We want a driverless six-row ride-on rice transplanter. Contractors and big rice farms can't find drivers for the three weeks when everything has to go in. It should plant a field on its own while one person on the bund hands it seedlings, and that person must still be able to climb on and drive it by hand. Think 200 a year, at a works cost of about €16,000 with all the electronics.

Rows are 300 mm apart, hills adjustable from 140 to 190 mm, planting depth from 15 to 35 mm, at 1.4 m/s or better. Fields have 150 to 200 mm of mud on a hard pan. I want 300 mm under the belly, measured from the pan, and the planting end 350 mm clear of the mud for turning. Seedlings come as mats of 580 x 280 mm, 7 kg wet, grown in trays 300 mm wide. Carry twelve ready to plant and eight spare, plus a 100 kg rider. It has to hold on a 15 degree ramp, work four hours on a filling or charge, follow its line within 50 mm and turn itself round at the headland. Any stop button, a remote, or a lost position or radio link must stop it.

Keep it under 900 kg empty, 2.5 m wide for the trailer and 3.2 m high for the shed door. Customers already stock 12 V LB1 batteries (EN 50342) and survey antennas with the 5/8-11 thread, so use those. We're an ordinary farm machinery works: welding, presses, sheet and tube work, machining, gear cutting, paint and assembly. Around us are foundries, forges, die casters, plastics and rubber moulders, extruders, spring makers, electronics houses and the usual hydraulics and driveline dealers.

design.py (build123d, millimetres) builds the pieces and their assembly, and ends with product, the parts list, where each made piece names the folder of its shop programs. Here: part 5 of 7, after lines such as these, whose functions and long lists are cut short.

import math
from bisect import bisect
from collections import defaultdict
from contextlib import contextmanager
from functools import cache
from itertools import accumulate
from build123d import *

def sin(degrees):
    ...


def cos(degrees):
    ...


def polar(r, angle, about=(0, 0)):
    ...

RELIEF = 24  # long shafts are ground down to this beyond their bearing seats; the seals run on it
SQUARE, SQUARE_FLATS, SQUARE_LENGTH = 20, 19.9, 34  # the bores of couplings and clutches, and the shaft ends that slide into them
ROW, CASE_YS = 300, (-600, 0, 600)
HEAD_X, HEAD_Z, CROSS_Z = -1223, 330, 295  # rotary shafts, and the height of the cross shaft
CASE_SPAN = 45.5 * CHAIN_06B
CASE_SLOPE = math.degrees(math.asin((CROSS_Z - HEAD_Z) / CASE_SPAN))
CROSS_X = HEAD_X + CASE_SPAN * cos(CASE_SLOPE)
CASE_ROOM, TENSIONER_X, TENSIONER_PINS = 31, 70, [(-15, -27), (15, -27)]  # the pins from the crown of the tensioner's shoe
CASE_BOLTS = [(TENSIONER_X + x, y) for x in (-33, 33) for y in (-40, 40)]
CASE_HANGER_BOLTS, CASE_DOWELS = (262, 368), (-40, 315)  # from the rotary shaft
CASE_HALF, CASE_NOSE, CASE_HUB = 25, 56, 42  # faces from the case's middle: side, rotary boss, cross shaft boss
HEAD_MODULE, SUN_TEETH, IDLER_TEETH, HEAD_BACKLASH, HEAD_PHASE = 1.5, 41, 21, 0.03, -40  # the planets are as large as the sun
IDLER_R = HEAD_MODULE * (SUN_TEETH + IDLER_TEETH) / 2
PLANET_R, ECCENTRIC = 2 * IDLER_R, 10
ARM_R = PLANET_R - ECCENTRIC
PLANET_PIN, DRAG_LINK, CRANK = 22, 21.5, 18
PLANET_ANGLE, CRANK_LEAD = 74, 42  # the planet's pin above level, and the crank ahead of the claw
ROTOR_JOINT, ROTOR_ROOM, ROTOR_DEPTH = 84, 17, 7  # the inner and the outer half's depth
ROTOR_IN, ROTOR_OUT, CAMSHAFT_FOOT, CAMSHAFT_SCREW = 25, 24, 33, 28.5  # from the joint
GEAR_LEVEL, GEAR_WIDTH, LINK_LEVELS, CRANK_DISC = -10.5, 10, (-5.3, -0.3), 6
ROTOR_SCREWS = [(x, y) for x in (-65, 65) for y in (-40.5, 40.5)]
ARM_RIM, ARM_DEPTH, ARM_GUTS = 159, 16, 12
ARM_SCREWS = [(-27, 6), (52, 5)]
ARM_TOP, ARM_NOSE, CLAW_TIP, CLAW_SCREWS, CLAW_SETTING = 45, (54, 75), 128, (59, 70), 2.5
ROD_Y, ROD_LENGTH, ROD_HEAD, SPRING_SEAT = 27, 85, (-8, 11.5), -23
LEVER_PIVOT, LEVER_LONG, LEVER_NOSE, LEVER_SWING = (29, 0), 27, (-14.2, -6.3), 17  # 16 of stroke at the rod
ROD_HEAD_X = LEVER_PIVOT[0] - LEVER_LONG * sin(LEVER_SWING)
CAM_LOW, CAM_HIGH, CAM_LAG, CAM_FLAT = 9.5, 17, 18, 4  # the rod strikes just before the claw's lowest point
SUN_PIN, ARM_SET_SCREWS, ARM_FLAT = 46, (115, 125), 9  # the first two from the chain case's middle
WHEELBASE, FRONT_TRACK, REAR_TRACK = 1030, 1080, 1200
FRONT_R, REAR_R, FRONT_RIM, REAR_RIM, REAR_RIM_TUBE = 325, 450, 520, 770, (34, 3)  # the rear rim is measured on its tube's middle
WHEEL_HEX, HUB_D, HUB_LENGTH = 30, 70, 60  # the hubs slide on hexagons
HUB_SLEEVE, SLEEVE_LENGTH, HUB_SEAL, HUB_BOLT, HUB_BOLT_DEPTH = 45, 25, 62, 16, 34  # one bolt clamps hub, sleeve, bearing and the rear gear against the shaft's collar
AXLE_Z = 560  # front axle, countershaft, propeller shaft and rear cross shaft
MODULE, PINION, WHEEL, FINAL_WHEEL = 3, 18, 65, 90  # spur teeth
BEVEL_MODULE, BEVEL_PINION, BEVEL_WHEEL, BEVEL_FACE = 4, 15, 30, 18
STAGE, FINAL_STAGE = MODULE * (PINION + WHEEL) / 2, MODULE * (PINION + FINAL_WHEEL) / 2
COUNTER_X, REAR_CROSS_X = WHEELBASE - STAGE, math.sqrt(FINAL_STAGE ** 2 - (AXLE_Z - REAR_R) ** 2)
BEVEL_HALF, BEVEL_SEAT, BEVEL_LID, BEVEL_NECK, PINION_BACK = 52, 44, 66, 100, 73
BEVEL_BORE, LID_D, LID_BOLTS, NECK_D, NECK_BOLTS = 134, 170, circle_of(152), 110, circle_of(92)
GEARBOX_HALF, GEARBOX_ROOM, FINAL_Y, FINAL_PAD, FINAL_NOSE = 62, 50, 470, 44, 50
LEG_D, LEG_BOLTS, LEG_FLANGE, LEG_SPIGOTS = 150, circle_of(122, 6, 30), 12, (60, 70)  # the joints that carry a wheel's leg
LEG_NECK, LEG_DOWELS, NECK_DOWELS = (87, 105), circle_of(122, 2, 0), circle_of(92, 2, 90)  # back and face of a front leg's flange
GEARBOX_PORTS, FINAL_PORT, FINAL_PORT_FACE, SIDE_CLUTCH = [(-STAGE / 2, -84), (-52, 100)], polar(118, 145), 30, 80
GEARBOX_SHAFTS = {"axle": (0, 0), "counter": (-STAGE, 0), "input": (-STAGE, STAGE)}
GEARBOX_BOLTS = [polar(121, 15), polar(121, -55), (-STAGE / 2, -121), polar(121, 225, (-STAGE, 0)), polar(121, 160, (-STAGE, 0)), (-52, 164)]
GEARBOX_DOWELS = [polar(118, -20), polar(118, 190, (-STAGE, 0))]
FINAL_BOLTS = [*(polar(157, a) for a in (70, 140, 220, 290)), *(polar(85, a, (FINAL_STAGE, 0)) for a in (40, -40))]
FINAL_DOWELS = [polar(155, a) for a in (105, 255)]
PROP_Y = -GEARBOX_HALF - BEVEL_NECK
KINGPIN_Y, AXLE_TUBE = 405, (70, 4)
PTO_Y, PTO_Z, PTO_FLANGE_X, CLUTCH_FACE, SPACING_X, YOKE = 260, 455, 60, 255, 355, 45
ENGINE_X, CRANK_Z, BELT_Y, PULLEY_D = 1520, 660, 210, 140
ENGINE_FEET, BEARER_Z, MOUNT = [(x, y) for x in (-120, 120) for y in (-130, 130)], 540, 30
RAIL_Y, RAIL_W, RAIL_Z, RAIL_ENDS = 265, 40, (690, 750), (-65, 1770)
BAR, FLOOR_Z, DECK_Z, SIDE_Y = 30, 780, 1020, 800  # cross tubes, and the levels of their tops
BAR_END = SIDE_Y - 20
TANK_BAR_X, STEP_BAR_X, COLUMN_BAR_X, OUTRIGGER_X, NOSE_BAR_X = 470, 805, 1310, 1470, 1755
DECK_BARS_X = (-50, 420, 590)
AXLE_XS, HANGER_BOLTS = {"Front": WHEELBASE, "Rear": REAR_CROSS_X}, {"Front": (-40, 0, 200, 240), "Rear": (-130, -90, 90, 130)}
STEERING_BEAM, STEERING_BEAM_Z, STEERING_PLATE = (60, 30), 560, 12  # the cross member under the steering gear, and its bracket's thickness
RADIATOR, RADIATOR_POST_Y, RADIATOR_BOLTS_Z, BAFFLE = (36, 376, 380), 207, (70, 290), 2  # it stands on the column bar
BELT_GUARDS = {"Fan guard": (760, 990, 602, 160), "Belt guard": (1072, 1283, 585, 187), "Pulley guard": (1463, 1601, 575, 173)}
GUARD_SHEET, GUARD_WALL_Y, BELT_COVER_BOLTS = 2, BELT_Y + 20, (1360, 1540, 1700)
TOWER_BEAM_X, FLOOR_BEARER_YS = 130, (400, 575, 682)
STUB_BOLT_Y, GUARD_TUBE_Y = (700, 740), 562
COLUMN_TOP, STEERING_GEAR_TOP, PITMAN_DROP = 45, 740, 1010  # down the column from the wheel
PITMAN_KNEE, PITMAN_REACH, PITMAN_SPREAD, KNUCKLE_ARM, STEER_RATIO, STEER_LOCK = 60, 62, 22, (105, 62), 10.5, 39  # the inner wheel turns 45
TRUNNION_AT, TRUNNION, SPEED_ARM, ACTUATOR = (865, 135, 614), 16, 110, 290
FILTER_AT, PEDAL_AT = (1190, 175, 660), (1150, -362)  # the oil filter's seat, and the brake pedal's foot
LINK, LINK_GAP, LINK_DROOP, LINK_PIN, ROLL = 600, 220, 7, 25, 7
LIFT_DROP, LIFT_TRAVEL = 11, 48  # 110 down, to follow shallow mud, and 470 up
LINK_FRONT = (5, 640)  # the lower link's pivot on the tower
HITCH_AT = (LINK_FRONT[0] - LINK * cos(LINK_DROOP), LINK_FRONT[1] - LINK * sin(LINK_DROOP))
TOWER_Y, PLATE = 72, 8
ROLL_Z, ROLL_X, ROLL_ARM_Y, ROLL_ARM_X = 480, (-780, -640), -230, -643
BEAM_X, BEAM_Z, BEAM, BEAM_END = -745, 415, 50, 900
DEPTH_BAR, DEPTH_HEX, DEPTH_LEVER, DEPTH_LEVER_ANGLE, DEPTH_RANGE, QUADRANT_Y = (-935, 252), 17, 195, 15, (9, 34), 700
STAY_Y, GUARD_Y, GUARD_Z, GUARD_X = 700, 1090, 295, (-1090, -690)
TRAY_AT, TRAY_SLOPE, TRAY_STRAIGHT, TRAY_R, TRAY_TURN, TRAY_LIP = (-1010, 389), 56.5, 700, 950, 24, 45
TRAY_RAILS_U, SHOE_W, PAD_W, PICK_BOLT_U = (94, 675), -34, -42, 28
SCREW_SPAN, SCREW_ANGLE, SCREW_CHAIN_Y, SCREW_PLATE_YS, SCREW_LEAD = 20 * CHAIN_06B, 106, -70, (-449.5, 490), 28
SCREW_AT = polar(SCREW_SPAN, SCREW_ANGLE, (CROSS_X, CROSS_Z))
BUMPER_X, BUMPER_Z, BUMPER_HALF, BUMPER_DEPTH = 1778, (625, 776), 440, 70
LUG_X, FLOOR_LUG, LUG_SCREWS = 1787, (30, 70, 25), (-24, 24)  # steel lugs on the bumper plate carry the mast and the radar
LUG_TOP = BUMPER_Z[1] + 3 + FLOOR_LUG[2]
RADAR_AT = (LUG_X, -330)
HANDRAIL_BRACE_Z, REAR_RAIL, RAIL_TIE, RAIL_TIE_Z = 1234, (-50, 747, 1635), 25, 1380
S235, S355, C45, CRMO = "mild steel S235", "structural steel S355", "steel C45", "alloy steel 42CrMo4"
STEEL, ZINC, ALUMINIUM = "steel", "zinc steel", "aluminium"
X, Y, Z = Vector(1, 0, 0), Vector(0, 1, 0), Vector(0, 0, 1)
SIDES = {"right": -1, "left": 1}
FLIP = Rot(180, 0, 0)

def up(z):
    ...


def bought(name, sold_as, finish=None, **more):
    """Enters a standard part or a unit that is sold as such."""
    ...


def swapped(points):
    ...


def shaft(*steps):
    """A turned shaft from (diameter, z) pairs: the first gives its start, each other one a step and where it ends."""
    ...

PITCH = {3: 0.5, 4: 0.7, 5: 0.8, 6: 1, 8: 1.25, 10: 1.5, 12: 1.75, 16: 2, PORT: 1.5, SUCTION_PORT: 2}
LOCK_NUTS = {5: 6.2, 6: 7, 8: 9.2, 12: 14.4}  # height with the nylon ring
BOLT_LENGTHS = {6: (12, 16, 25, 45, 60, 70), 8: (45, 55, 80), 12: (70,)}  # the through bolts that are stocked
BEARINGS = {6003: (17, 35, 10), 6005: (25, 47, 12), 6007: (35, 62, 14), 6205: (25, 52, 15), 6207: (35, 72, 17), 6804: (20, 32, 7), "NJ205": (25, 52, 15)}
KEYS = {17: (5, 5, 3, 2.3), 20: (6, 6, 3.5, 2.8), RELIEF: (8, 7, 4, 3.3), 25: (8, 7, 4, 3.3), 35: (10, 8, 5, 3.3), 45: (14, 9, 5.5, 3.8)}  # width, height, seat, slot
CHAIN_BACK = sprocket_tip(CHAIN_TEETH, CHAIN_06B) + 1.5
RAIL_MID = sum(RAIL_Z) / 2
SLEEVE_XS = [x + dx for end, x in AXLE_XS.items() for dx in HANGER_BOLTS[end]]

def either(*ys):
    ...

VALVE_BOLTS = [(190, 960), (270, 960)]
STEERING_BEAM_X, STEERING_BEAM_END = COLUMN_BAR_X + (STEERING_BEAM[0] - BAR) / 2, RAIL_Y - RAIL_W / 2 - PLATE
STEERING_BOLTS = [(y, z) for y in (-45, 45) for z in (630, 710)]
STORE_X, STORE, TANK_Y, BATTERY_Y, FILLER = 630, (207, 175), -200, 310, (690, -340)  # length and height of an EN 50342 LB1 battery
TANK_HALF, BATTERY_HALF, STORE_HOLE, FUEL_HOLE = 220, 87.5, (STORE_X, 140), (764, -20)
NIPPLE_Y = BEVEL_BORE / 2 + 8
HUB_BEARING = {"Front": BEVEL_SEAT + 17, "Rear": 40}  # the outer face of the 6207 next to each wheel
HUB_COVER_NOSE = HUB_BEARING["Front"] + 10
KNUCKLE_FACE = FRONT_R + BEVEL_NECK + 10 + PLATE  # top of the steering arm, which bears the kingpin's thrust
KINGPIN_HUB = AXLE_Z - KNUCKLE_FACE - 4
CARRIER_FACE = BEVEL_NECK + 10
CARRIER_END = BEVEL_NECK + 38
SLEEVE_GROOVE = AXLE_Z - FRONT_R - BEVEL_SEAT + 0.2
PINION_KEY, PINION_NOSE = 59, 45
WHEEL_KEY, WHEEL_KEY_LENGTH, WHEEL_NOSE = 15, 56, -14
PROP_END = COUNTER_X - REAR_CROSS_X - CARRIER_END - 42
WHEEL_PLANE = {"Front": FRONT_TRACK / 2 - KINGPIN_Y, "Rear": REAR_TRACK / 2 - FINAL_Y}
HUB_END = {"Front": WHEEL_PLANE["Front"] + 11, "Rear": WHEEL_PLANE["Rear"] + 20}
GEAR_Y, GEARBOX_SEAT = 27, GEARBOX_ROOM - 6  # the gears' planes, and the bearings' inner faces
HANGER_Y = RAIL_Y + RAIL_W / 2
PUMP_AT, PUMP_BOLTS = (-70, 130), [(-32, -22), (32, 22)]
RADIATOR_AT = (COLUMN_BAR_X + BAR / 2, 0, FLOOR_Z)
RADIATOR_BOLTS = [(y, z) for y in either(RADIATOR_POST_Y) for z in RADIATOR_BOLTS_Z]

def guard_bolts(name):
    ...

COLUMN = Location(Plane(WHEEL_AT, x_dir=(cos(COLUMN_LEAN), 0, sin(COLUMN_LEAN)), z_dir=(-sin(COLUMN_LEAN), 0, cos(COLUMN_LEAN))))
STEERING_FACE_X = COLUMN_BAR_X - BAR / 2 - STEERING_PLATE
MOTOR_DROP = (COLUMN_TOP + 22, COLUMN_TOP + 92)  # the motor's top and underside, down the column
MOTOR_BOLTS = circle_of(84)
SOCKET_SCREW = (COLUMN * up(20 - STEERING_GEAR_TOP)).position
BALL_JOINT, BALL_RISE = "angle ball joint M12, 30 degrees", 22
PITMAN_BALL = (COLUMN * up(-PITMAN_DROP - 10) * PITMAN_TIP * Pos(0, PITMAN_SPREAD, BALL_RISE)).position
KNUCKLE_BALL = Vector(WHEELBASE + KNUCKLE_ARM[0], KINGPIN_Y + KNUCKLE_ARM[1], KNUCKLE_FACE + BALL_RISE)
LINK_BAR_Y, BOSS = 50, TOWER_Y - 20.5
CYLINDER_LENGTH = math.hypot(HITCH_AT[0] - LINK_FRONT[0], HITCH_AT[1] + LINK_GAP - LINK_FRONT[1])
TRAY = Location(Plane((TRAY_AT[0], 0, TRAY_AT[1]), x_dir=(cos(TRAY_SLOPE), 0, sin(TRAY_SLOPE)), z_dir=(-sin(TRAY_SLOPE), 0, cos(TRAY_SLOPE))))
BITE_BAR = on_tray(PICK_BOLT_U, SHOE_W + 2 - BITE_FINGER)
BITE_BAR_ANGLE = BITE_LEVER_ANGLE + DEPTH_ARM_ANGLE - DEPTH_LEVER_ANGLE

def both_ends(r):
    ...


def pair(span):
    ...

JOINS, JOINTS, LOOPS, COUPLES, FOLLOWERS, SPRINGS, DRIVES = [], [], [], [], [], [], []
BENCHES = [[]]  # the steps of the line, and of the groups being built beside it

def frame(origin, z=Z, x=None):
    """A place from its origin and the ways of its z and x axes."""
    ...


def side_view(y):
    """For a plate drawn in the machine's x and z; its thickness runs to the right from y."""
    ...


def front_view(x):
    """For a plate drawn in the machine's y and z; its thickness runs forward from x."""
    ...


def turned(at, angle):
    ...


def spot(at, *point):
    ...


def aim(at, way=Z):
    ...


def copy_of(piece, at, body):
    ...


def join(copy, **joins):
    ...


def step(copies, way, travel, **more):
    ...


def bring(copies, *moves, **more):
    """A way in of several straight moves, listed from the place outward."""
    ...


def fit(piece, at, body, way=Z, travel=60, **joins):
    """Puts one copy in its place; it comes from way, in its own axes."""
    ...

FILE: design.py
def fit_all(piece, places, body, way=Z, travel=60, **joins):
    copies = [copy_of(piece, at, body) for at in places]
    step(copies, aim(places[0], way), travel)
    for copy in copies:
        join(copy, **joins)
    return copies


def fit_unit(parts, way, travel):
    """The parts (piece, place, body) of one bought unit go in together; way is in the machine's axes."""
    copies = [copy_of(*part) for part in parts]
    step(copies, way, travel)
    return copies


def wind(piece, at, body):
    copy = copy_of(piece, at, body)
    BENCHES[-1].append({"put": [copy], "in_place": "wound"})
    return copy


@contextmanager
def group(name, way, travel, *further):
    """What is put inside this block is built on a bench, and then brought as one from way; further moves lead on outward."""
    BENCHES.append([])
    yield
    steps = BENCHES.pop()
    first = not any("put" in s for s in BENCHES[-1])
    way_in = {"path": [spot(Pos(move)) for move in (Vector(way) * travel, *further)]} if further else {"from": list(way), "travel": travel}
    BENCHES[-1] += [{"group": name, "steps": steps}, {"put": ["@" + name], **({} if first else way_in)}]


def standard(name, sold_as, **more):
    bought(name, sold_as, **more)
    return name


def fasten(name, at, points, body, travel, singly=False):
    """Fasteners that bear on the plane z = 0 of at; singly, where they stand round something."""
    for batch in [[p] for p in points] if singly else [points]:
        fit_all(name, [at * Pos(x, y) for x, y in batch], body, travel=travel)


def bolts(d, length, at, points, body, singly=False, well=0):
    fasten(standard(f"Bolt M{d}x{length}", f"ISO4017 M{d}x{length}"), at, points, body, length + 2 + well, singly)


def screws(d, length, at, points, body, singly=False, well=0):
    fasten(standard(f"Screw M{d}x{length}", f"ISO4762 M{d}x{length}"), at, points, body, length + 2 + well, singly)


def tapping_screws(at, points, body):
    fasten(standard("Tapping screw 4.8x13", "TAPPING 4.8x13"), at, points, body, 18)


def nuts(d, at, points, body, travel=20, singly=False):
    fasten(standard(f"Lock nut M{d}", f"ISO7040 M{d}"), at, points, body, travel, singly)


def set_screw(at, shaft_d, body, z=0):
    """Comes from +y, and bears on the shaft."""
    fit("Set screw", at * Pos(0, shaft_d / 2 + 8, z) * Rot(-90, 0, 0), body, Z, 10)


def through_bolts(d, grip, at, points, body, **more):
    """Bolts from z = 0 of at through a grip, with a nut behind."""
    length = next(n for n in BOLT_LENGTHS[d] if n >= grip + LOCK_NUTS[d] + PITCH[d] / 2)
    bolts(d, length, at, points, body, **more)
    nuts(d, at * up(-grip) * FLIP, [(x, -y) for x, y in points], body, length - grip + 3, more.get("singly", False))


def dowels(d, length, at, points, body, way=Z, **joins):
    name = standard(f"Dowel {d}x{length}", f"ISO2338 {d}x{length}")
    return fit_all(name, [at * Pos(x, y) for x, y in points], body, way, length + 5, **joins)


def bearing(number, at, turning, still, way=Z, travel=60):
    """A bearing on z = 0 of at: its inner ring is on the body that turns."""
    bore, outside, width = BEARINGS[number]
    kind = "cylindrical roller" if number == "NJ205" else "deep groove ball" if number % 100 > 5 else None
    sold_as = f"{kind} bearing {number}, {bore} x {outside} x {width}" if kind else f"BEARING {number}"
    rings = [standard(f"Bearing {number} {ring} ring", sold_as, finish=STEEL) for ring in ("inner", "outer")]
    return fit_unit([(rings[0], at, turning), (rings[1], at, still)], aim(at, way), travel)


def seal(bore, outside, at, body, seat, way=Z, travel=60):
    name = f"Seal {bore}x{outside}" if bore else f"Sealing cap {outside}"
    sold_as = f"radial shaft seal {bore} x {outside} x 7, NBR" if bore else f"sealing cap {outside} x 7, NBR"
    return fit(standard(name, sold_as, finish="black rubber", material="rubber NBR"), at, body, way, travel, press=seat)


def key(d, length, at, middle, body, shaft):
    width, height, depth, _ = KEYS[d]
    name = standard(f"Key {width}x{length}", f"parallel key DIN 6885 A {width} x {height} x {length}", finish=STEEL, material=C45)
    return fit(name, at * Pos(d / 2 - depth, 0, middle), body, X, 12, press=shaft)


def joint(name, kind, on, at, way=Z, **more):
    """A joint that moves the body of the same name, about or along an axis of at."""
    JOINTS.append({"name": name, "type": kind, "on": on, "moves": name, "at": spot(at), "axis": aim(at, way), **more})


def couple(follows, drive, ratio, between, **more):
    COUPLES.append({"follows": follows, "drive": drive, **({"ratio": ratio} if ratio else {}), "between": between, **more})


def across(x, y, z):
    return frame((x, y, z), Y)


def build_chassis():
    body, bar_z, deck_z = "chassis", FLOOR_Z - BAR / 2, DECK_Z - BAR / 2
    step_bar = fit("Step bar", across(STEP_BAR_X, -BAR_END, bar_z), body)
    rails = fit_all("Side rail", [frame((RAIL_ENDS[0], y, RAIL_MID), X) for y in either(RAIL_Y)], body, -Y, weld=step_bar)
    tank_bar = fit("Tank bar", across(TANK_BAR_X, -500, bar_z), body, -Y, weld=rails)
    column_bar = fit("Column bar", across(COLUMN_BAR_X, -BAR_END, bar_z), body, -Y, weld=rails)
    nose_bar = fit("Nose bar", across(NOSE_BAR_X, -380, bar_z), body, -Y, weld=rails)
    posts = []
    for side, rail in zip((-1, 1), rails):
        fit_all("Rail sleeve", [frame((x, side * (RAIL_Y - RAIL_W / 2), RAIL_MID), Y * side) for x in SLEEVE_XS], body, weld=rail)
        fit_all("Floor bearer", [frame((STEP_BAR_X + BAR / 2, side * y, bar_z), X) for y in FLOOR_BEARER_YS], body, Y, weld=[step_bar, column_bar])
        fit("Outrigger", frame((OUTRIGGER_X, side * (RAIL_Y - RAIL_W / 2), bar_z), Y * side), body, Y * -side, weld=rail)
        posts.append(fit_all("Deck post", [Pos(x, side * RAIL_Y, RAIL_Z[1]) for x in DECK_BARS_X[:2]], body, weld=rail))
    deck_bars = [fit("Deck bar", across(x, -BAR_END, deck_z), body, -Y, weld=list(under)) for x, under in zip(DECK_BARS_X, zip(*posts))]
    bearers = fit_all("Deck bearer", [frame((DECK_BARS_X[1] + BAR / 2, y, deck_z), X) for y in either(RAIL_Y)], body, weld=deck_bars[1])
    front_bar = fit("Deck bar", across(DECK_BARS_X[2], -BAR_END, deck_z), body, X, weld=bearers)
    fit_all("Rail spigot", [Pos(REAR_RAIL[0], y, DECK_Z) for y in either(REAR_RAIL[1])], body, weld=deck_bars[0])
    towers = fit_all("Tower plate", [side_view(-TOWER_Y), side_view(TOWER_Y + PLATE)], body, -Y, 400, weld=[tank_bar, *deck_bars])
    fit("Tower beam", across(TOWER_BEAM_X, -RAIL_Y - RAIL_W / 2, 2 * RAIL_Z[1] - RAIL_MID), body, Z, 600, weld=[*rails, *towers])
    fit_all("Wheel guard", [Pos(0, y, 0) for y in either(GUARD_TUBE_Y)], body, -Z, weld=[deck_bars[1], step_bar])
    with group("steering beam", -Z, 80):
        beam = fit("Steering beam", across(STEERING_BEAM_X, -STEERING_BEAM_END, STEERING_BEAM_Z), body)
        for side, rail in zip((-1, 1), rails):
            fit("Steering hanger", side_view(side * (STEERING_BEAM_END + PLATE / 2) + PLATE / 2), body, Z * -side, weld=[beam, rail])
    fit("Steering bracket", front_view(STEERING_FACE_X), body, -Z, weld=[column_bar, beam])
    fit_all("Engine bearer", [frame((ENGINE_X + x, 0, 0), Z, Y) for x, _ in ENGINE_FEET[::2]], body, -Z, weld=rails)
    fit_all("Radiator post", [frame((COLUMN_BAR_X, y, FLOOR_Z), Z, Y) for y in either(RADIATOR_POST_Y)], body, weld=column_bar)
    fit("Clutch bracket", frame((PTO_FLANGE_X + CLUTCH_FACE, PTO_Y, PTO_Z), X), body, -Y, 80, weld=rails[1])
    fit("Actuator bracket", frame((TRUNNION_AT[0] - ACTUATOR, TRUNNION_AT[1] + SPEED_ARM, 0), Z, Y), body, -Z, weld=rails[1])
    plate = fit("Bumper plate", front_view(RAIL_ENDS[1]), body, weld=[*rails, nose_bar])
    fit_all("Floor lug", [Pos(LUG_X, y, LUG_TOP) for y in (0, RADAR_AT[1])], body, weld=plate)
    fit("Line hook", Pos(RAIL_ENDS[1] + PLATE / 2, -390, BUMPER_Z[0] - 4), body, -Z, weld=plate)
    tray = fit("Battery tray", up(FLOOR_Z), body, X, 200, weld=[tank_bar, step_bar])
    fit_all("Store stop", [Pos(STORE_X, y + s * (half + 5), FLOOR_Z + 3) for y, half in ((TANK_Y, TANK_HALF), (BATTERY_Y, BATTERY_HALF)) for s in (-1, 1)], body, weld=tray)
    fit("Large grommet", Pos(*STORE_HOLE, FLOOR_Z + 1.5), body, -Z, 10, snap=tray)
    return [*deck_bars, front_bar]


# ---------------------------------------------------------------- axles
class BevelCase:
    """A bevel pair in its case; a points from the apex to the pinion, and b to the wheel. With a turn of 180, case and pinion lie the other way up."""

    def __init__(self, apex, a, b, body, turn=0):
        self.at, self.body = frame(apex, -b, a), body
        self.case_at = self.at * Rot(turn, 0, 0)
        self.pinion_at, self.wheel_at = turned(frame(apex, a, -b), turn), turned(frame(apex, b, a), -turn * BEVEL_PINION / BEVEL_WHEEL)

    def put_case(self, way=Z, travel=60, piece="Bevel case"):
        self.case = fit(piece, self.case_at, self.body, way, travel)
        fit("Grease nipple", self.case_at * Pos(0, -NIPPLE_Y) * Rot(90, 0, 0), self.body, Z, 8)

    def put_pinion(self, shaft_piece, turning, holder="Pinion carrier"):
        """The pinion on its shaft and bearings, built on the bench. The roller bearing is pressed into the bare holder first."""
        at = self.pinion_at
        self.holder = fit(holder, at, self.body)
        rings = [bearing("NJ205", at * up(PINION_BACK), turning, self.body, -Z, 25)]
        self.shaft = fit(shaft_piece, at, turning, Z, 170)
        key(25, 22, at, PINION_KEY, turning, self.shaft)
        self.pinion = fit("Bevel pinion", at, turning, -Z, 40, press=self.shaft)
        if holder != "Kingpin sleeve":
            rings.append(bearing(6205, at * up(CARRIER_END - 22), turning, self.body, Z, 310))
            seal(RELIEF, 52, at * up(CARRIER_END - 7), self.body, self.holder, Z, 300)
        join(self.shaft, press=[inner for inner, _ in rings])
        join(self.holder, press=[outer for _, outer in rings])

    def put_wheel(self, shaft, turning, travel, spaced=False, keys=2):
        """The wheel lies between its cover's bearing and a shoulder or a spacer."""
        if spaced:
            fit("Gear spacer", self.wheel_at * up(-BEVEL_SEAT), turning, Z, travel + 60)
        for turn in (0, 180)[:keys]:
            key(25, WHEEL_KEY_LENGTH, turned(self.wheel_at, turn), WHEEL_KEY, turning, shaft)
        self.wheel = fit("Bevel wheel", self.wheel_at, turning, Z, travel)

    def put_cover(self, side, shaft, turning, bore, travel=40, bolted=True):
        """side 1 is the wheel's. A shaft of that bore passes through; 0 leaves it blind."""
        at = self.wheel_at if side > 0 else self.at
        inner, outer = bearing(6205, at * up(BEVEL_SEAT), turning, self.body, Z, travel)
        cover = fit("Bevel cover", at, self.body, Z, travel, press=outer)
        join(inner, press=shaft)
        seal(bore, 40, at * up(BEVEL_LID - 7), self.body, cover, Z, travel)
        if bolted:
            bolts(8, 30, at * up(BEVEL_LID), LID_BOLTS, self.body)

    def mesh(self, pinion_joint, wheel_joint, driver):
        """Both joints turn about their gears' own axes."""
        ratio = -BEVEL_PINION / BEVEL_WHEEL
        if driver == pinion_joint:
            couple(wheel_joint, pinion_joint, ratio, [self.wheel, self.pinion])
        else:
            couple(pinion_joint, wheel_joint, 1 / ratio, [self.pinion, self.wheel])


def meshing(towards, teeth, mate):
    """How far a spur gear is turned to mesh with one that has a tooth on +x and sees it in the direction towards."""
    return towards + 180 + 180 / mate + towards * teeth / mate


def put_gear(piece, at, middle, body, shaft, way=Z, travel=90, d=25, length=28):
    key(d, length, at, middle, body, shaft)
    return fit(piece, at * up(middle), body, way, travel, press=shaft)

def build_gearbox():
    """Returns the take-off and the hydrostatic unit's input."""
    right, left = frame((WHEELBASE, 0, AXLE_Z), -Y), across(WHEELBASE, 0, AXLE_Z)
    axle, counter, drive = (left * Pos(x, -y) for x, y in GEARBOX_SHAFTS.values())
    drive = turned(drive, meshing(-90, WHEEL, PINION))
    shafts = (("differential", axle, 6007), ("countershaft", counter, 6205), ("input shaft", drive, 6205))
    take_off = BevelCase((COUNTER_X, PROP_Y, AXLE_Z), Y, X, "chassis", 180)
    halves = [fit("Gearbox right half", right, "chassis")]
    fit("Pilot ring", counter * up(-GEARBOX_HALF), "chassis", -Z, 10, press=halves[0])
    take_off.put_case(-X, 20)
    bolts(8, 25, counter * up(-GEARBOX_ROOM), NECK_BOLTS, "chassis")
    dowels(8, 20, right * up(-10), GEARBOX_DOWELS, "chassis", -Z, press=halves[0])
    near = [bearing(number, at * up(-GEARBOX_SEAT - BEARINGS[number][2]), name, "chassis") for name, at, number in shafts[::2]]
    with group("countershaft", Y, 170):
        countershaft = fit("Countershaft", counter, "countershaft")
        pinion = put_gear("Pinion", counter, -GEAR_Y, "countershaft", countershaft, -Z, 115)
        near.insert(1, bearing(6205, counter * up(-GEARBOX_SEAT - 15), "countershaft", "chassis", -Z, 80))
        fit("Gear spacer", take_off.pinion_at * up(PINION_BACK), "countershaft", -Z, 65)
        key(25, 22, take_off.pinion_at, PINION_KEY, "countershaft", countershaft)
    with group("differential", Y, 130):
        differential = fit("Differential", axle, "differential")
        axle_gear = put_gear("Axle gear", axle, -GEAR_Y, "differential", differential, -Z, 50, 45, 22)
    counter_gear = put_gear("Counter gear", counter, GEAR_Y, "countershaft", countershaft, Z, 55)
    take_off.pinion = copy_of("Bevel pinion", take_off.pinion_at, "countershaft")
    bring([take_off.pinion], Y * -45, X * 120)
    join(take_off.pinion, press=countershaft)
    with group("input shaft", Y, 170):
        input_shaft = fit("Input shaft", drive, "input shaft")
        input_pinion = put_gear("Pinion", drive, GEAR_Y, "input shaft", input_shaft)
    far = [bearing(number, at * up(GEARBOX_SEAT), name, "chassis") for name, at, number in shafts]
    halves.append(fit("Gearbox left half", left, "chassis", Z, 110))
    for half, rings in zip(halves, (near, far)):
        for (inner, outer), shaft in zip(rings, (differential, countershaft, input_shaft)):
            join(inner, press=shaft)
            join(outer, press=half)
    through_bolts(8, 40, right * up(20), GEARBOX_BOLTS, "chassis")
    for (x, y), plug, union in zip(GEARBOX_PORTS, ("Oil plug", "Breather plug"), ("Suction elbow", "Hose union")):  # the gearbox is also the hydraulics' tank
        fit(plug, right * Pos(x, y, GEARBOX_HALF), "chassis", Z, 14)
        fit(union, left * Pos(x, -y, GEARBOX_HALF), "chassis", Z, 14)
    for name, at, _ in shafts:
        joint(name, "hinge", "chassis", at)
    couple("differential", "countershaft", -PINION / WHEEL, [axle_gear, pinion])
    couple("input shaft", "countershaft", -WHEEL / PINION, [input_pinion, counter_gear])

    for middle in (-GEARBOX_HALF - 19, GEARBOX_HALF + 19):
        key(25, 28, drive, middle, "input shaft", input_shaft)
    face = frame((COUNTER_X, -GEARBOX_HALF, AXLE_Z + STAGE), -Y)
    _, hub = fit_unit([("Brake", face, "chassis"), ("Brake hub", drive * FLIP * up(GEARBOX_HALF), "input shaft")], (0, -1, 0), 45)
    bolts(8, 25, face * up(12), NECK_BOLTS, "chassis")
    face, trunnion = across(COUNTER_X, GEARBOX_HALF, AXLE_Z + STAGE), frame(TRUNNION_AT, -Z, Y)
    _, output, pump_shaft, _ = fit_unit([("Hydrostatic unit", face, "chassis"), ("Hydrostatic output", drive * up(GEARBOX_HALF), "input shaft"),
                                         ("Hydrostatic input", face, "pump shaft"), ("Hydrostatic trunnion", trunnion, "speed lever")], (0, 1, 0), 45)
    join(input_shaft, press=[hub, output])
    bolts(8, 25, face * up(12), NECK_BOLTS, "chassis", True)
    fit("Speed lever", trunnion * up(TRUNNION), "speed lever", Z, 12)
    fit("Wide washer", trunnion * up(TRUNNION + PLATE), "speed lever", Z, 10)
    bolts(6, 12, trunnion * up(TRUNNION + PLATE + 1.6), [(0, 0)], "speed lever")
    joint("speed lever", "hinge", "chassis", Pos(TRUNNION_AT), range=[-21, 21])
    joint("pump shaft", "hinge", "chassis", face)
    couple("pump shaft", "input shaft", -1.1, [pump_shaft, output], unit=True)
    return take_off, pump_shaft


def build_propeller_shaft(take_off):
    at, name = take_off.wheel_at * FLIP, "propeller shaft"
    with group(name, X, 680):
        shaft = fit("Propeller shaft", at, name)
        take_off.put_wheel(shaft, name, 85, True)
    take_off.put_cover(-1, shaft, name, RELIEF, 640)
    take_off.put_cover(1, shaft, name, 0)
    seat = turned(at, 180) * up(COUNTER_X - SPACING_X)
    key(RELIEF, 28, seat, 0, name, shaft)
    sprocket_wheel = fit("Spacing sprocket large", seat, name, Z, 110)
    set_screw(seat, RELIEF, name, 10)
    fit("Shaft coupling", at * up(PROP_END - SQUARE_LENGTH + 0.2), name, Z, 45)
    joint(name, "hinge", "chassis", at, -Z)
    couple("countershaft", name, -BEVEL_WHEEL / BEVEL_PINION, [take_off.pinion, take_off.wheel])
    return sprocket_wheel


def build_knuckle(hand, side):
    """Half shaft, both bevel cases and the kingpin between them."""
    knuckle, kingpin, wheel = f"knuckle {hand}", f"kingpin shaft {hand}", f"front wheel {hand}"
    upper = BevelCase((WHEELBASE, side * KINGPIN_Y, AXLE_Z), Y * -side, Z, "chassis")
    lower = BevelCase((WHEELBASE, side * KINGPIN_Y, FRONT_R), Z, Y * -side, knuckle)
    with group(knuckle, Y * side, 310):
        lower.put_case()
        with group(kingpin, Z, 70):
            lower.put_pinion("Kingpin shaft", kingpin, "Kingpin sleeve")
        with group(f"front wheel shaft {hand}", Y * -side, 210):
            shaft = fit("Front wheel shaft", lower.at, wheel)
            for turn in (0, 180):
                key(35, WHEEL_KEY_LENGTH, turned(lower.wheel_at, turn), WHEEL_KEY, wheel, shaft)
            lower.wheel = fit("Hub bevel wheel", lower.wheel_at, wheel, Z, 85)
        for face, bore in ((lower.at, HUB_SLEEVE), (lower.wheel_at, 0)):
            inner, outer = bearing(6207, face * up(BEVEL_SEAT), wheel, knuckle, Z, 110)
            join(inner, press=shaft)
            cover = fit("Hub cover", face, knuckle, Z, 110, press=outer)
            bolts(8, 30, face * up(BEVEL_LID), LID_BOLTS, knuckle)
            seal(bore, HUB_SEAL, face * up(HUB_COVER_NOSE - 7), knuckle, cover, Z, 110)
        fit("Hub sleeve", lower.at * up(HUB_BEARING["Front"]), wheel, Z, 90)
        top = Pos(WHEELBASE, side * KINGPIN_Y, KNUCKLE_FACE)
        fit("Steering arm", top * (up(-PLATE) if side > 0 else FLIP), knuckle, Z * side, 190)
        dowels(6, 32, top * up(-32), swapped(NECK_DOWELS), knuckle, press=lower.case)
        bolts(8, 30, top, NECK_BOLTS, knuckle)
        with group(f"kingpin housing {hand}", Z, 180):
            housing = fit("Kingpin housing", upper.at, "chassis")
            lining = fit("Kingpin bush", upper.at, "chassis", Z, 80, press=housing)
            fit("Kingpin seal", upper.at * up(KINGPIN_HUB), "chassis", Z, 10, press=lining)
        fit("Circlip 60", lower.pinion_at * up(SLEEVE_GROOVE + 0.1), knuckle, Z, 110, snap=lower.holder)
        upper.put_case(-Z, 130, "Leg case")
        bolts(8, 30, upper.at * up(BEVEL_LID), LID_BOLTS, "chassis")
        with group(f"half shaft {hand}", Y * -side, 70):
            upper.put_pinion("Half shaft", "differential", "Leg carrier")
        dowels(10, 40, upper.pinion_at * up(LEG_NECK[0]), LEG_DOWELS, "chassis", press=upper.case)
        fit("Kingpin spacer", lower.pinion_at * up(PINION_BACK + 15), kingpin, Z, 210)
        upper.put_wheel(lower.shaft, kingpin, 85)
        upper.put_cover(1, lower.shaft, kingpin, 0)
    bolts(12, 35, upper.pinion_at * up(CARRIER_FACE + 10), LEG_BOLTS, "chassis", True)
    joint(knuckle, "hinge", "chassis", top)
    joint(kingpin, "hinge", "chassis", top)
    joint(wheel, "hinge", knuckle, lower.at, Z * side)
    couple(kingpin, "differential", side * BEVEL_PINION / BEVEL_WHEEL, [upper.wheel, upper.pinion])
    couple(wheel, kingpin, side * BEVEL_PINION / BEVEL_WHEEL, [lower.wheel, lower.pinion])
    return lower.at


def hang_axle(end):
    for side in (-1, 1):
        through_bolts(12, RAIL_W + 10, frame((AXLE_XS[end], side * (HANGER_Y + 10), RAIL_MID), Y * side), [(dx, 0) for dx in HANGER_BOLTS[end]], "chassis")


def build_front_axle():
    with group("front axle", -Z, 330):
        take_off, pump_shaft = build_gearbox()
        sprocket_wheel = build_propeller_shaft(take_off)
        hubs = {}
        for hand, side in SIDES.items():
            face = frame((WHEELBASE, side * GEARBOX_HALF, AXLE_Z), Y * side)
            with group(f"front leg {hand}", Y * side, 160):
                plate = fit("Small flange", face, "chassis")
                arm = fit("Front axle tube", face * up(PLATE), "chassis", weld=plate)
                if side > 0:
                    fit("Filter bracket", side_view(FILTER_AT[1] + PLATE), "chassis", -Z, 120, weld=arm)
                fit("Front hanger", side_view(side * (HANGER_Y + 5) + 5) * Pos(WHEELBASE, AXLE_Z), "chassis", Z * -side, weld=arm)
                hubs[hand] = build_knuckle(hand, side)
            bolts(8, 20, face * up(PLATE), NECK_BOLTS, "chassis", True)
        fit("Oil filter", Pos(FILTER_AT), "chassis", Z, 130)
        bolts(8, 20, frame(Vector(FILTER_AT) + Y * PLATE, Y), pair(40), "chassis")
    hang_axle("Front")
    return hubs, sprocket_wheel, pump_shaft


def build_final_drive(hand, side, case_at):
    wheel, cross = f"rear wheel {hand}", "rear cross shaft"
    pinion_at, towards = across(REAR_CROSS_X, side * FINAL_Y, AXLE_Z), math.degrees(math.atan2(AXLE_Z - REAR_R, -REAR_CROSS_X))
    at = turned(across(0, side * FINAL_Y, REAR_R), meshing(towards, PINION, FINAL_WHEEL)) * (Pos() if side > 0 else FLIP)
    inward, small = case_at * FLIP, case_at * Pos(FINAL_STAGE, 0)
    outward, face = pinion_at * (Pos() if side > 0 else FLIP), up(-FINAL_PAD - SIDE_CLUTCH)
    fit_unit([("Side clutch", small * face, "chassis"), ("Side clutch hub", outward * face, cross)], (0, side, 0), 45)
    bolts(12, 30, small * face * FLIP * up(LEG_FLANGE), LEG_BOLTS, "chassis", True, well=-1)
    stub = fit("Final pinion shaft", outward, cross, Z, 45)
    seats = {}
    with group(f"inner final drive half {hand}", Y * side, 85):
        seats[-1] = [fit("Final drive half", inward, "chassis")]
        seal(25, 40, small * FLIP * up(FINAL_PAD - 11), "chassis", seats[-1], Z, 16)
    bolts(12, 30, small * FLIP * up(FINAL_PAD + LEG_FLANGE), LEG_BOLTS, "chassis", True)
    dowels(8, 20, case_at * up(-10), FINAL_DOWELS, "chassis", press=seats[-1][0])
    rings = {-1: [bearing(6205, small * up(-32), cross, "chassis", Z, 75), bearing(6207, case_at * up(-40), wheel, "chassis")]}
    pinion = put_gear("Pinion", pinion_at, 0, cross, stub, Z * side, 55)
    with group(f"rear wheel shaft {hand}", Y * side, 80):
        shaft = fit("Rear wheel shaft", at, wheel)
        gear = put_gear("Final gear", at, 0, wheel, shaft, Z, 175, 35)
    rings[1] = [bearing(6205, small * up(17), cross, "chassis", Z, 25), bearing(6207, case_at * up(23), wheel, "chassis", Z, 135)]
    seats[1] = [fit("Final drive half", case_at, "chassis", Z, 160)]
    for way in (-1, 1):
        for (inner, outer), on in zip(rings[way], (stub, shaft)):
            join(inner, press=on)
            join(outer, press=seats[way])
    through_bolts(8, 32, case_at * up(16), FINAL_BOLTS, "chassis", singly=True)
    seal(0, 40, small * up(FINAL_PAD - 11), "chassis", seats[1], Z, 16)
    seal(HUB_SLEEVE, HUB_SEAL, case_at * up(FINAL_NOSE - 7), "chassis", seats[1], Z, 115)
    for k in range(2):
        fit("Hub sleeve", at * up(HUB_BEARING["Rear"] + k * SLEEVE_LENGTH), wheel, Z, 115)
    seal(0, HUB_SEAL, inward * up(FINAL_NOSE - 7), "chassis", seats[-1], Z, 12)
    for half in (inward, case_at):
        fit("Oil plug", half * Pos(*FINAL_PORT, FINAL_PORT_FACE), "chassis", Z, 14)
    joint(wheel, "hinge", "chassis", at, Z * side)
    if side < 0:
        JOINTS[-1]["after"] = {"lift": 0, "planter": 0}  # it plants with the planter down and level
        couple(cross, wheel, -FINAL_WHEEL / PINION, [pinion, gear])
    else:
        couple(wheel, cross, -PINION / FINAL_WHEEL, [gear, pinion])
    return at


def build_rear_axle():
    box, cross, hubs = BevelCase((REAR_CROSS_X, PROP_Y, AXLE_Z), X, Y, "chassis"), "rear cross shaft", {}
    with group("rear axle", -X, 380):
        box.put_case()
        with group("rear pinion", X, 70):
            box.put_pinion("Pinion shaft", "propeller shaft")
        bolts(8, 25, box.pinion_at * up(CARRIER_FACE), NECK_BOLTS, "chassis")
        with group(cross, Y, 410):
            shaft = fit("Rear cross shaft", across(REAR_CROSS_X, 0, AXLE_Z), cross)
            box.put_wheel(shaft, cross, 660, True)
        for hand, side in SIDES.items():
            box.put_cover(side, shaft, cross, RELIEF, 640, bolted=False)
            face = (box.wheel_at if side > 0 else box.at) * up(BEVEL_LID)
            case_at = frame((0, side * FINAL_Y, REAR_R), Y * side, (REAR_CROSS_X, 0, AXLE_Z - REAR_R))
            with group(f"rear axle tube {hand}", Y * side, 620):
                plate = fit("Large flange", face, "chassis")
                arm = fit(f"Rear axle tube {hand}", face * up(PLATE), "chassis", weld=plate)
                fit("Rear hanger", side_view(side * (HANGER_Y + 5) + 5) * Pos(REAR_CROSS_X, AXLE_Z), "chassis", Z * -side, 150, weld=arm)
                fit("Leg flange", case_at * Pos(FINAL_STAGE, 0, -FINAL_PAD - SIDE_CLUTCH - LEG_FLANGE), "chassis", weld=arm)
            bolts(8, 40, face * up(PLATE), LID_BOLTS, "chassis", True)
            hubs[hand] = build_final_drive(hand, side, case_at)
    hang_axle("Rear")
    joint(cross, "hinge", "chassis", box.wheel_at)
    couple("propeller shaft", cross, -BEVEL_WHEEL / BEVEL_PINION, [box.pinion, box.wheel])
    return hubs


def fit_wheel(end, hand, at):
    """A welded wheel with its tyre; one bolt holds it on its shaft. Returns the tyre."""
    body, front, stop, plane = f"{end.lower()} wheel {hand}", end == "Front", HUB_END[end], WHEEL_PLANE[end]
    with group(body, aim(at), 90):
        hub = fit("Wheel hub", at * up(stop - HUB_LENGTH), body)
        web = fit("Front disc" if front else "Rear spider", at * up(plane), body, weld=hub)
        hoop = fit(f"{end} rim", at * up(plane - (25 if front else 0)), body, weld=web)
        tyre = copy_of(f"{end} tyre", at * up(plane), body)
        BENCHES[-1].append({"put": [tyre], "in_place": "poured"})
        join(tyre, glue=hoop)
    fit("Hub washer", at * up(stop), body, Z, 10)
    bolts(HUB_BOLT, 40, at * up(stop + 10), [(0, 0)], body)
    return tyre


def fit_engine(pump_shaft):
    at = Pos(ENGINE_X, 0, CRANK_Z)
    crank = frame(at.position, Y)
    with group("engine", Z, 300):
        engine, crankshaft = fit_unit([("Engine", at, "chassis"), ("Crankshaft", crank, "crankshaft")], (0, 0, 1), 10)
        fit_all("Engine mount", [Pos(ENGINE_X + x, y, BEARER_Z) for x, y in ENGINE_FEET], "chassis", -Z, 20)
    under = Pos(ENGINE_X, 0, BEARER_Z - 6) * FLIP
    fit_all("Washer M10", [under * Pos(x, y) for x, y in ENGINE_FEET], "chassis", Z, 10)
    bolts(10, 20, under * up(2), ENGINE_FEET, "chassis")
    belt = wind("V-belt", frame((COUNTER_X, BELT_Y, AXLE_Z + STAGE), Y, (ENGINE_X - COUNTER_X, 0, CRANK_Z - AXLE_Z - STAGE)), "chassis")
    fit("Belt cover", up(RAIL_Z[1]), "chassis", Z, 60)
    bolts(6, 12, up(RAIL_Z[1] + GUARD_SHEET), [(x, RAIL_Y) for x in BELT_COVER_BOLTS], "chassis")
    for name in BELT_GUARDS:
        fit(name, frame((0, 0, 0), Z, Y), "chassis", *((Y, 150) if name == "Fan guard" else (-Z, 45)))
        bolts(6, 12, Pos(0, RAIL_Y, RAIL_Z[0] - GUARD_SHEET) * FLIP, [(x, 0) for x in guard_bolts(name)], "chassis")
    face = crank * Pos(PUMP_AT[0], -PUMP_AT[1], 165)
    fit("Gear pump", face, "chassis", Z, 10)
    bolts(8, 25, face * up(10), PUMP_BOLTS, "chassis")
    joint("crankshaft", "hinge", "chassis", crank)
    couple("crankshaft", "pump shaft", None, [crankshaft, pump_shaft], belt=belt)
    return engine, crankshaft


def fit_radiator():
    at = frame(RADIATOR_AT, X)
    fit("Radiator", at, "chassis", Y, 320)
    fit("Radiator baffle", at, "chassis", Y, 400)
    through_bolts(6, BAR + BAFFLE + 2, at * up(BAFFLE + 2), RADIATOR_BOLTS, "chassis")


def fit_actuator(name, rear, front, pin, on, moves):
    """A linear actuator between two shoulder screws, which come from the direction pin."""
    at = frame(rear, pin, Vector(front) - Vector(rear))
    case, rod = f"{name} actuator", f"{name} actuator rod"
    parts = fit_unit([(f"{case.capitalize()} case", at, case), (rod.capitalize(), at * Pos(ACTUATOR, 0), rod)], list(pin), 40)
    fit("Pivot screw", at * up(-10), on, Z, 40)
    fit("Pivot screw", at * Pos(ACTUATOR, 0, -10), moves, Z, 40)
    joint(case, "hinge", on, at)
    joint(rod, "slide", case, at * Pos(200, 0), X)
    LOOPS.append({"between": [rod, moves], "at": spot(at, ACTUATOR, 0, 0), "axis": list(pin)})
    return parts


def fit_steering_gear():
    pitman = COLUMN * up(-PITMAN_DROP - 10)
    with group("steering gear", -Z, 330):
        _, drive, output = fit_unit([("Steering gear", Pos(), "chassis"), ("Steering gear input", COLUMN, "steering column"), ("Steering gear output", COLUMN, "steering")], (0, 0, 1), 10)
        fit("Pitman arm", pitman, "steering", -Z, 15)
        fit("Pin washer", pitman * FLIP, "steering", Z, 10)
        bolts(12, 30, pitman * FLIP * up(6), [(0, 0)], "steering")
    bolts(10, 30, front_view(STEERING_FACE_X + STEERING_PLATE), STEERING_BOLTS, "chassis", True, well=35)
    joint("steering", "hinge", "chassis", pitman, range=[-STEER_LOCK, STEER_LOCK])
    joint("steering column", "hinge", "chassis", COLUMN * up(-STEERING_GEAR_TOP))
    couple("steering column", "steering", STEER_RATIO, [drive, output], unit=True)
    return drive


def fit_tie_rods():
    for hand, side in SIDES.items():
        rod, knuckle = f"tie rod {hand}", f"knuckle {hand}"
        inner, outer = (Vector(p.X, side * p.Y, p.Z) for p in (PITMAN_BALL, KNUCKLE_BALL))
        way = (outer - inner).normalized()
        level = (Z - way * way.Z).normalized()
        with group(rod, Z, 30, Y * side * 70, Z * -150):
            fit("Tie rod", frame(outer, -way), rod)
            for ball, inward in ((outer, -way), (inner, way)):
                fit(standard("Nut M12", "ISO4032 M12"), frame(ball, inward) * up(45), rod, -Z, 35)
            fit_unit([("Ball stud", frame(outer), knuckle), ("Ball socket", frame(outer, level, -way), rod)], spot(Pos(way)), 25)
            fit_unit([("Ball stud", frame(inner), "steering"), ("Ball socket", frame(inner, level, way), rod)], spot(Pos(-way)), 25)
        for ball, plate, body in ((outer, PLATE, knuckle), (inner, 10, "steering")):
            nuts(12, Pos(ball) * up(-BALL_RISE - plate) * FLIP, [(0, 0)], body)
        joint(rod, "ball", "steering", frame(inner, way))
        LOOPS.append({"type": "ball", "between": [rod, knuckle], "at": spot(Pos(outer)), "axis": [0, 0, 1]})


def fit_steering_column(gear_input):
    motor_at = COLUMN * up(-MOTOR_DROP[1])
    with group("column tube", aim(COLUMN), 620):
        column = fit("Column tube", COLUMN * up(-STEERING_GEAR_TOP), "chassis")
        fit("Motor flange", motor_at * up(-6), "chassis", weld=column)
        fit("Hand lever", motor_at * up(-40), "chassis", -Z, 590, clamp=column)
    for side in SIDES.values():
        screws(6, 12, frame(SOCKET_SCREW + Y * side * 28, Y * side), [(0, 0)], "chassis", well=45)
    with group("steering shaft", aim(COLUMN), 660):
        shaft = fit("Steering shaft", COLUMN, "steering column", press=gear_input)
        for middle in (-STEERING_GEAR_TOP - 20, -sum(MOTOR_DROP) / 2, -COLUMN_TOP + 2):
            key(20, 28, COLUMN, middle, "steering column", shaft)
    motor = fit_unit([("Steering motor", motor_at, "chassis"), ("Steering rotor", motor_at, "steering column")], aim(COLUMN), 120)
    join(motor[1], press=shaft)
    bolts(6, 16, motor_at * up(-6) * FLIP, MOTOR_BOLTS, "chassis")
    fit("Steering wheel", COLUMN, "steering column", Z, 45)
    bolts(8, 20, COLUMN * up(27 - COLUMN_TOP), [(0, 0)], "steering column")
    DRIVES.append({"joint": "steering", "by": motor, "rated": 140, "peak": 280, "speed": 57})  # the motor's own torque; the booster adds to it


# ---------------------------------------------------------------- lift
def build_link(name, pivot, tie):
    """Two bars with bushed bosses; x runs rearward from the pivot on the tower."""
    at = frame((pivot[0], 0, pivot[1]), Y, (-cos(LINK_DROOP), 0, -sin(LINK_DROOP)))
    with group(name, -X, 120):
        web = fit("Link tie", at * Pos(tie, 0, 12.5 - LINK_BAR_Y), name)
        for side in (-1, 1):
            bar = fit("Link bar", at * Pos(-28, 0, side * LINK_BAR_Y) * Rot(0, 90, 0), name, X * -side, weld=web)
            seats = [at * Pos(x, 0) * (Pos() if side > 0 else FLIP) * up(TOWER_Y - 0.5 - BOSS) for x in (0, LINK)]
            for seat, boss in zip(seats, fit_all("Link boss", seats, name, weld=bar)):
                fit("Link bush", seat * up((BOSS - 50) / 2), name, press=boss)
    return at


def fit_link_pin(x, z, body):
    at = across(x, TOWER_Y + PLATE, z)
    fit("Link pin", at, body, Z, 190)
    behind = at * up(-2 * (TOWER_Y + PLATE)) * FLIP
    fit("Pin washer", behind, body, Z, 30)
    nuts(12, behind * up(6), [(0, 0)], body)


def build_lift():
    (x, z), (hx, hz) = LINK_FRONT, HITCH_AT
    lower = build_link("lift", (x, z), 2 * LINK / 3)
    ram = frame((x, 0, z), Y, (hx - x, 0, hz + LINK_GAP - z))
    barrel, rod = copy_of("Cylinder barrel", ram, "cylinder"), copy_of("Cylinder rod", ram * Pos(CYLINDER_LENGTH, 0), "cylinder rod")
    step([barrel, rod], aim(ram, X), 120)
    fit_link_pin(x, z, "chassis")
    upper = build_link("upper link", (x, z + LINK_GAP), LINK / 3)
    fit_link_pin(x, z + LINK_GAP, "chassis")
    roll = frame((ROLL_X[1] + 15, 0, ROLL_Z), -X)
    with group("hitch", -X, 120):
        plate = fit("Roll plate", frame((ROLL_X[1], 0, ROLL_Z), X), "hitch")
        cheeks = [fit("Hitch plate", side_view(y), "hitch", way, weld=plate) for y, way in ((-TOWER_Y, Z), (TOWER_Y + PLATE, -Z))]
        fit("Roll pin", roll, "hitch", -Z, 165, weld=plate)
        fit("Roll arm", front_view(ROLL_ARM_X), "hitch", -X, weld=cheeks[0])
    for level in (hz, hz + LINK_GAP):
        fit_link_pin(hx, level, "hitch")
    (x0, level), (x1, _) = VALVE_BOLTS
    for piece, side in (("Junction box", -1), ("Lift valve", 1)):
        seat = frame(((x0 + x1) / 2, side * (TOWER_Y + PLATE), level), Y * side)
        fit(piece, seat, "chassis", Z, 20)
        bolts(8, 55, seat * up(40), pair(x1 - x0), "chassis")
    joint("lift", "hinge", "chassis", lower, range=[-LIFT_DROP, LIFT_TRAVEL])
    joint("hitch", "hinge", "lift", lower * Pos(LINK, 0))
    joint("upper link", "hinge", "chassis", upper)
    joint("cylinder", "hinge", "chassis", ram)
    joint("cylinder rod", "slide", "cylinder", ram * Pos(300, 0), X)
    LOOPS.extend({"between": [body, "hitch"], "at": spot(upper, LINK, 0, 0), "axis": [0, 1, 0]} for body in ("upper link", "cylinder rod"))
    DRIVES.append({"joint": "lift", "by": [barrel, rod], "rated": 2400, "peak": 2400, "speed": 27, "brake": True})  # 80 bar on the shortest lever, 130
    return roll


def drag_linkage(angle):
    """For the arm that stands at that angle round the rotary shaft: the planet's pin and the crank's pin from the arm's axis, and the arm's pitch."""
    x, z = pin = polar(PLANET_PIN, PLANET_ANGLE, polar(ECCENTRIC, angle))
    reach = math.hypot(x, z)
    crank = math.degrees(math.atan2(z, x) - math.acos((CRANK ** 2 + reach ** 2 - DRAG_LINK ** 2) / (2 * CRANK * reach)))
    return pin, polar(CRANK, crank), crank - CRANK_LEAD


def build_arm(name, rotor, side, centre, angle):
    """One planting arm on its shaft; angle is where it stands round the rotary shaft."""
    pitch = drag_linkage(angle)[2]
    along = (cos(pitch), 0, sin(pitch))
    plane = frame(centre + Y * side * ROW / 2, -Y, along)  # the row's plane, with y across the rod toward the claw
    rim = frame(centre + Y * side * ARM_RIM, Y * -side, along)
    outward, lever, rod = Z * -side, f"{name} lever", f"{name} rod"
    on_rod = plane * Pos(0, ROD_Y) * Rot(0, 90, 0)
    with group(name, Y * side, 40):
        housing = fit(f"Arm housing {'left' if side > 0 else 'right'}", rim, name)
        fit("Rod bush", on_rod * up(ARM_NOSE[0]), name, Z, 30, press=housing)
        fit("Rod seal", on_rod * up(ARM_NOSE[1] - 3.5), name, Z, 8, press=housing)
        dowels(6, 32, on_rod * up(SPRING_SEAT - 7), [(0, 0)], name, -Z, press=housing)
        spring = copy_of("Rod spring", on_rod * up(SPRING_SEAT), name)
        bring([spring], Vector(along) * 27, Y * side * 20)
    for y in ARM_SET_SCREWS:
        set_screw(turned(rim, 90), 2 * ARM_FLAT, name, ARM_RIM - y)
    cam = fit("Cam", turned(plane, angle - CAM_LAG - pitch), rotor, outward, 20)
    with group(f"{rod} head", Y * side, 20):
        head = fit("Rod head", plane * Pos(ROD_HEAD_X, ROD_Y), rod)
        fit("Rod cushion", on_rod * up(ROD_HEAD_X + ROD_HEAD[1]), rod, Z, 10, glue=head)
    with group(rod, along, 70):
        push_rod = fit("Push rod", on_rod * up(ROD_HEAD_X + 4), rod, press=head)
        fit("Push fork", on_rod * up(ROD_HEAD_X + ROD_LENGTH - 2), rod, Z, 12, solder=push_rod)
    dowels(6, 24, rim * up(1), [(LEVER_PIVOT[0], side * LEVER_PIVOT[1])], name, -Z, press=housing)
    pivot = plane * Pos(*LEVER_PIVOT, -side) * Rot(0, 0, LEVER_SWING)
    push_lever = fit("Push lever", pivot, lever, outward, 20)
    fit("Arm cover", plane * up(-side * (ARM_RIM - ROW / 2 + 1) - 1), name, outward, 10)
    screws(5, 12, rim * up(-2) * FLIP, [(x, -side * y) for x, y in ARM_SCREWS], name)
    seat = plane * Pos(0, ARM_TOP) * Rot(-90, 0, 0)
    fit("Claw", seat, name, Z, 10)
    screws(6, 12, seat * up(2), [(x, 0) for x in CLAW_SCREWS], name)
    joint(lever, "hinge", name, pivot, range=[-2 * LEVER_SWING, 0])
    joint(rod, "slide", name, on_rod * up(ARM_NOSE[0]), range=[0, 2 * LEVER_LONG * sin(LEVER_SWING)])
    FOLLOWERS.append({"joint": lever, "between": [push_lever, cam], "toward": -1})
    couple(rod, lever, -LEVER_LONG * sin(LEVER_SWING) / LEVER_SWING, [head, push_lever])
    SPRINGS.append({"copy": spring, "from": [name, spot(on_rod, 0, 0, SPRING_SEAT)], "to": [rod, spot(on_rod, 0, 0, ROD_HEAD_X + ROD_HEAD[0])]})


def build_head(row, rotor, side, centre, case):
    """A rotary case with its five gears, two drag links and two arms; the sun stands still in the chain case."""
    def place(point, angle):
        return frame(centre + Vector(point[0], side * ROTOR_JOINT, point[1]), Y * side, (cos(angle), 0, sin(angle)))

    at, ends = place((0, 0), HEAD_PHASE), {"a": HEAD_PHASE, "b": HEAD_PHASE + 180}
    with group(f"head {row}", Y * side, 80):
        inner = fit("Rotary case inner half", at * FLIP, rotor)
        seal(28, 40, at * up(-ROTOR_IN), rotor, inner, -Z, 12)
        sun = fit("Sun gear", place((0, 0), PLANET_ANGLE) * up(GEAR_LEVEL), "planter", Z, 50, press=case)
        dowels(10, 40, at * up(-26), both_ends(IDLER_R), rotor, press=inner)
        seats = []
        for letter, angle in ends.items():
            idler, planet, link, arm = (f"{name} {row}{letter}" for name in ("idler", "planet", "drag link", "arm"))
            axis, (pin, crank, pitch) = polar(ARM_R, angle), drag_linkage(angle)
            idler_at = place(polar(IDLER_R, angle), PLANET_ANGLE + meshing(angle - PLANET_ANGLE, SUN_TEETH, IDLER_TEETH)) * up(GEAR_LEVEL)
            planet_at, arm_at = place(polar(PLANET_R, angle), PLANET_ANGLE) * up(GEAR_LEVEL), place(axis, pitch)
            link_at = place((axis[0] + pin[0], axis[1] + pin[1]), math.degrees(math.atan2(crank[1] - pin[1], crank[0] - pin[0])))
            fit("Camshaft", place(axis, angle), rotor, Z, 30)
            set_screw(turned(place(axis, angle), -90), 2 * CAM_FLAT, rotor, -CAMSHAFT_SCREW)
            fit("Eccentric", place(polar(PLANET_R, angle), angle), rotor, Z, 95, press=inner)
            idler_gear = fit("Idler gear", idler_at, idler, Z, 35)
            with group(planet, Y * side, 95):
                planet_gear = fit("Planet gear", planet_at, planet)
                dowels(6, 14, link_at * up(LINK_LEVELS[1] - 14.2), [(0, 0)], planet, press=planet_gear)
            fit("Drag link", link_at, link, Z, 20)
            with group(f"{arm} shaft", Y * side, 85):
                crankshaft = fit("Arm shaft", arm_at, arm)
                dowels(6, 10, link_at * up(LINK_LEVELS[0] + 0.2), [(DRAG_LINK, 0)], arm, -Z, press=crankshaft)
            race, seat = bearing(6804, arm_at * up(9), arm, rotor, Z, 70)
            join(race, press=crankshaft)
            seats.append(seat)
            for name, on, where in ((idler, rotor, idler_at), (planet, rotor, planet_at), (link, planet, link_at * up(sum(LINK_LEVELS) / 2)), (arm, rotor, arm_at * up(12))):
                joint(name, "hinge", on, where, Z * side)
            couple(idler, rotor, SUN_TEETH / IDLER_TEETH, [idler_gear, sun], planet=True)
            couple(planet, idler, -IDLER_TEETH / SUN_TEETH, [planet_gear, idler_gear], planet=True)
            LOOPS.append({"between": [link, arm], "at": spot(link_at, DRAG_LINK, 0, sum(LINK_LEVELS) / 2), "axis": [0, 1, 0]})
        outer = fit("Rotary case outer half", at, rotor, Z, 85, press=seats)
        screws(5, 25, at * up(ROTOR_DEPTH + 5), ROTOR_SCREWS, rotor)
        for x, y in both_ends(ARM_R):
            seal(20, 28, at * Pos(x, y, ROTOR_OUT - 7), rotor, outer, Z, 65)
        for letter in "ba":
            x, z = polar(ARM_R, ends[letter])
            build_arm(f"arm {row}{letter}", rotor, side, centre + Vector(x, 0, z), ends[letter])
    dowels(6, 32, at * Pos(0, -16, ROTOR_OUT - 7) * Rot(-90, 0, 0), [(0, 0)], rotor, press=[outer])


def build_chain_case(k, y):
    """A chain case with its shafts, and a head on each side."""
    rotor, centre = f"rotor {k + 1}", Vector(HEAD_X, y, HEAD_Z)
    at = frame(centre, Y, (cos(CASE_SLOPE), 0, sin(CASE_SLOPE)))
    timed, front = frame(centre, Y, (-sin(HEAD_PHASE), 0, cos(HEAD_PHASE))), at * Pos(CASE_SPAN, 0)
    right = fit("Chain case half", at * FLIP, "planter")
    dowels(6, 24, at * up(-12), [(x, 0) for x in CASE_DOWELS], "planter", press=right)
    near = [bearing(6003, at * up(-26), rotor, "planter", Z, 30), bearing(6005, front * up(-33), "cross shaft", "planter", Z, 40)]
    with group(f"rotary shaft {k + 1}", Y, 150):
        shaft = fit("Rotary shaft", timed, rotor)
        key(17, 20, timed, 0, rotor, shaft)
        driven = fit("Sprocket 06B", timed, rotor, Z, 125)
    driver = fit("Hex sprocket 06B", CROSS * up(y), "cross shaft", Z, 45)
    chain = wind("Planting chain", at, "planter")
    slack = at * Pos(TENSIONER_X, CHAIN_BACK) * Rot(0, 0, 180)  # the lower run
    dowels(6, 32, slack * up(-16), TENSIONER_PINS, "planter", press=right)
    fit("Chain tensioner", slack, "planter", Z, 35)
    far = [bearing(6003, at * up(16), rotor, "planter", Z, 95), bearing(6005, front * up(21), "cross shaft", "planter", Z, 25)]
    left = fit("Chain case half", at, "planter", Z, 110)
    for half, rings in ((right, near), (left, far)):
        join(half, press=[outer for _, outer in rings])
        join(shaft, press=rings[0][0])
        join(driver, press=rings[1][0])
    through_bolts(6, 2 * CASE_HALF, at * up(CASE_HALF), CASE_BOLTS, "planter")
    for side, half in ((-1, right), (1, left)):
        seal(25, 40, front * (FLIP if side < 0 else Pos()) * up(CASE_HUB - 7), "planter", half, Z, 12)
        build_head(2 * k + (3 + side) // 2, rotor, side, centre, half)
        dowels(5, 12, at * Pos(-22.5, 0, side * SUN_PIN) * Rot(0, 90, 0), [(0, 0)], "planter", -Z, press=half)
    joint(rotor, "hinge", "planter", at)
    couple(rotor, "cross shaft", None, [driven, driver], belt=chain)
    return at

# ---------------------------------------------------------------- planter
FEED_BOX = BevelCase((CROSS_X, PTO_Y, CROSS_Z), X, -Y, "planter")
CROSS = turned(across(CROSS_X, 0, CROSS_Z), 30)
SCREW = frame((SCREW_AT[0], 0, SCREW_AT[1]), Y, (cos(TRAY_SLOPE), 0, sin(TRAY_SLOPE)))


def on_bed(y, u=0, w=0):
    """For a piece drawn in the tray's u and w, with its middle at y."""
    return TRAY * Pos(u, y, w) * Rot(90, 0, 0)


def weld_planter_frame():
    """Returns the shuttle screw's plates, and the hanger that carries the float sensor."""
    body = "planter"
    beam = fit("Planter beam", across(BEAM_X, -BEAM_END, BEAM_Z), body)
    plates = [("Case hanger", y + s * (CASE_HALF + 3), 6) for y in CASE_YS for s in (-1, 1)]
    plates += [("Screw plate", y, PLATE) for y in SCREW_PLATE_YS] + [("Feed box hanger", PTO_Y + BEVEL_LID + 3, 6)]
    threaded = {y: fit(piece, side_view(y + t / 2), body, Z * -math.copysign(1, y), BEAM_END + 10 - abs(y), weld=beam)
                for piece, y, t in sorted(plates, key=lambda p: abs(p[1]))}
    for y in CASE_YS:
        fit("Rail pad", TRAY * Pos(0, y), body, weld=[threaded[y + s * (CASE_HALF + 3)] for s in (-1, 1)])
    cheeks = fit_all("Roll cheek", [frame((x, 0, ROLL_Z), X) for x in (BEAM_X - 19, BEAM_X + 19 - PLATE)], body, Y, weld=beam)
    at = frame((ROLL_X[0], 0, ROLL_Z), X)
    housing = fit("Roll housing", at, body, Z, 80, weld=cheeks)
    fit("Roll bush", at, body, -Z, 35, press=housing)
    fit("Roll bush", at * up(ROLL_X[1] - ROLL_X[0] - 30), body, Z, 35, press=housing)
    fit("Roll lug", Pos(0, ROLL_ARM_Y), body, weld=beam)
    fit("Depth quadrant", side_view(QUADRANT_Y + 6), body, -Y, weld=beam)
    fit("Bite quadrant", side_view(-QUADRANT_Y), body, -Y, weld=beam)
    for hand, side in SIDES.items():
        stay = fit("Tray stay", Pos(0, side * STAY_Y), body, weld=beam)
        fit("Stay pad", turned(TRAY * Pos(TRAY_RAILS_U[1], side * STAY_Y), 90 + 90 * side), body, weld=stay)
        fit(f"Planter guard {hand}", Pos(), body, -Z, weld=beam)
        fit("Beam cap", side_view(side * (BEAM_END + PLATE / 2) + PLATE / 2), body, Z * -side, weld=beam)
    for y in CASE_YS:  # the bite bar's bushes
        fit("Depth bush", frame((BITE_BAR[0], y - CASE_HALF - 6, BITE_BAR[1]), Y, (cos(BITE_BAR_ANGLE), 0, sin(BITE_BAR_ANGLE))), body, -Z, 12, press=threaded[y - CASE_HALF - 3])
    return [threaded[y] for y in SCREW_PLATE_YS], threaded[CASE_HALF + 3]
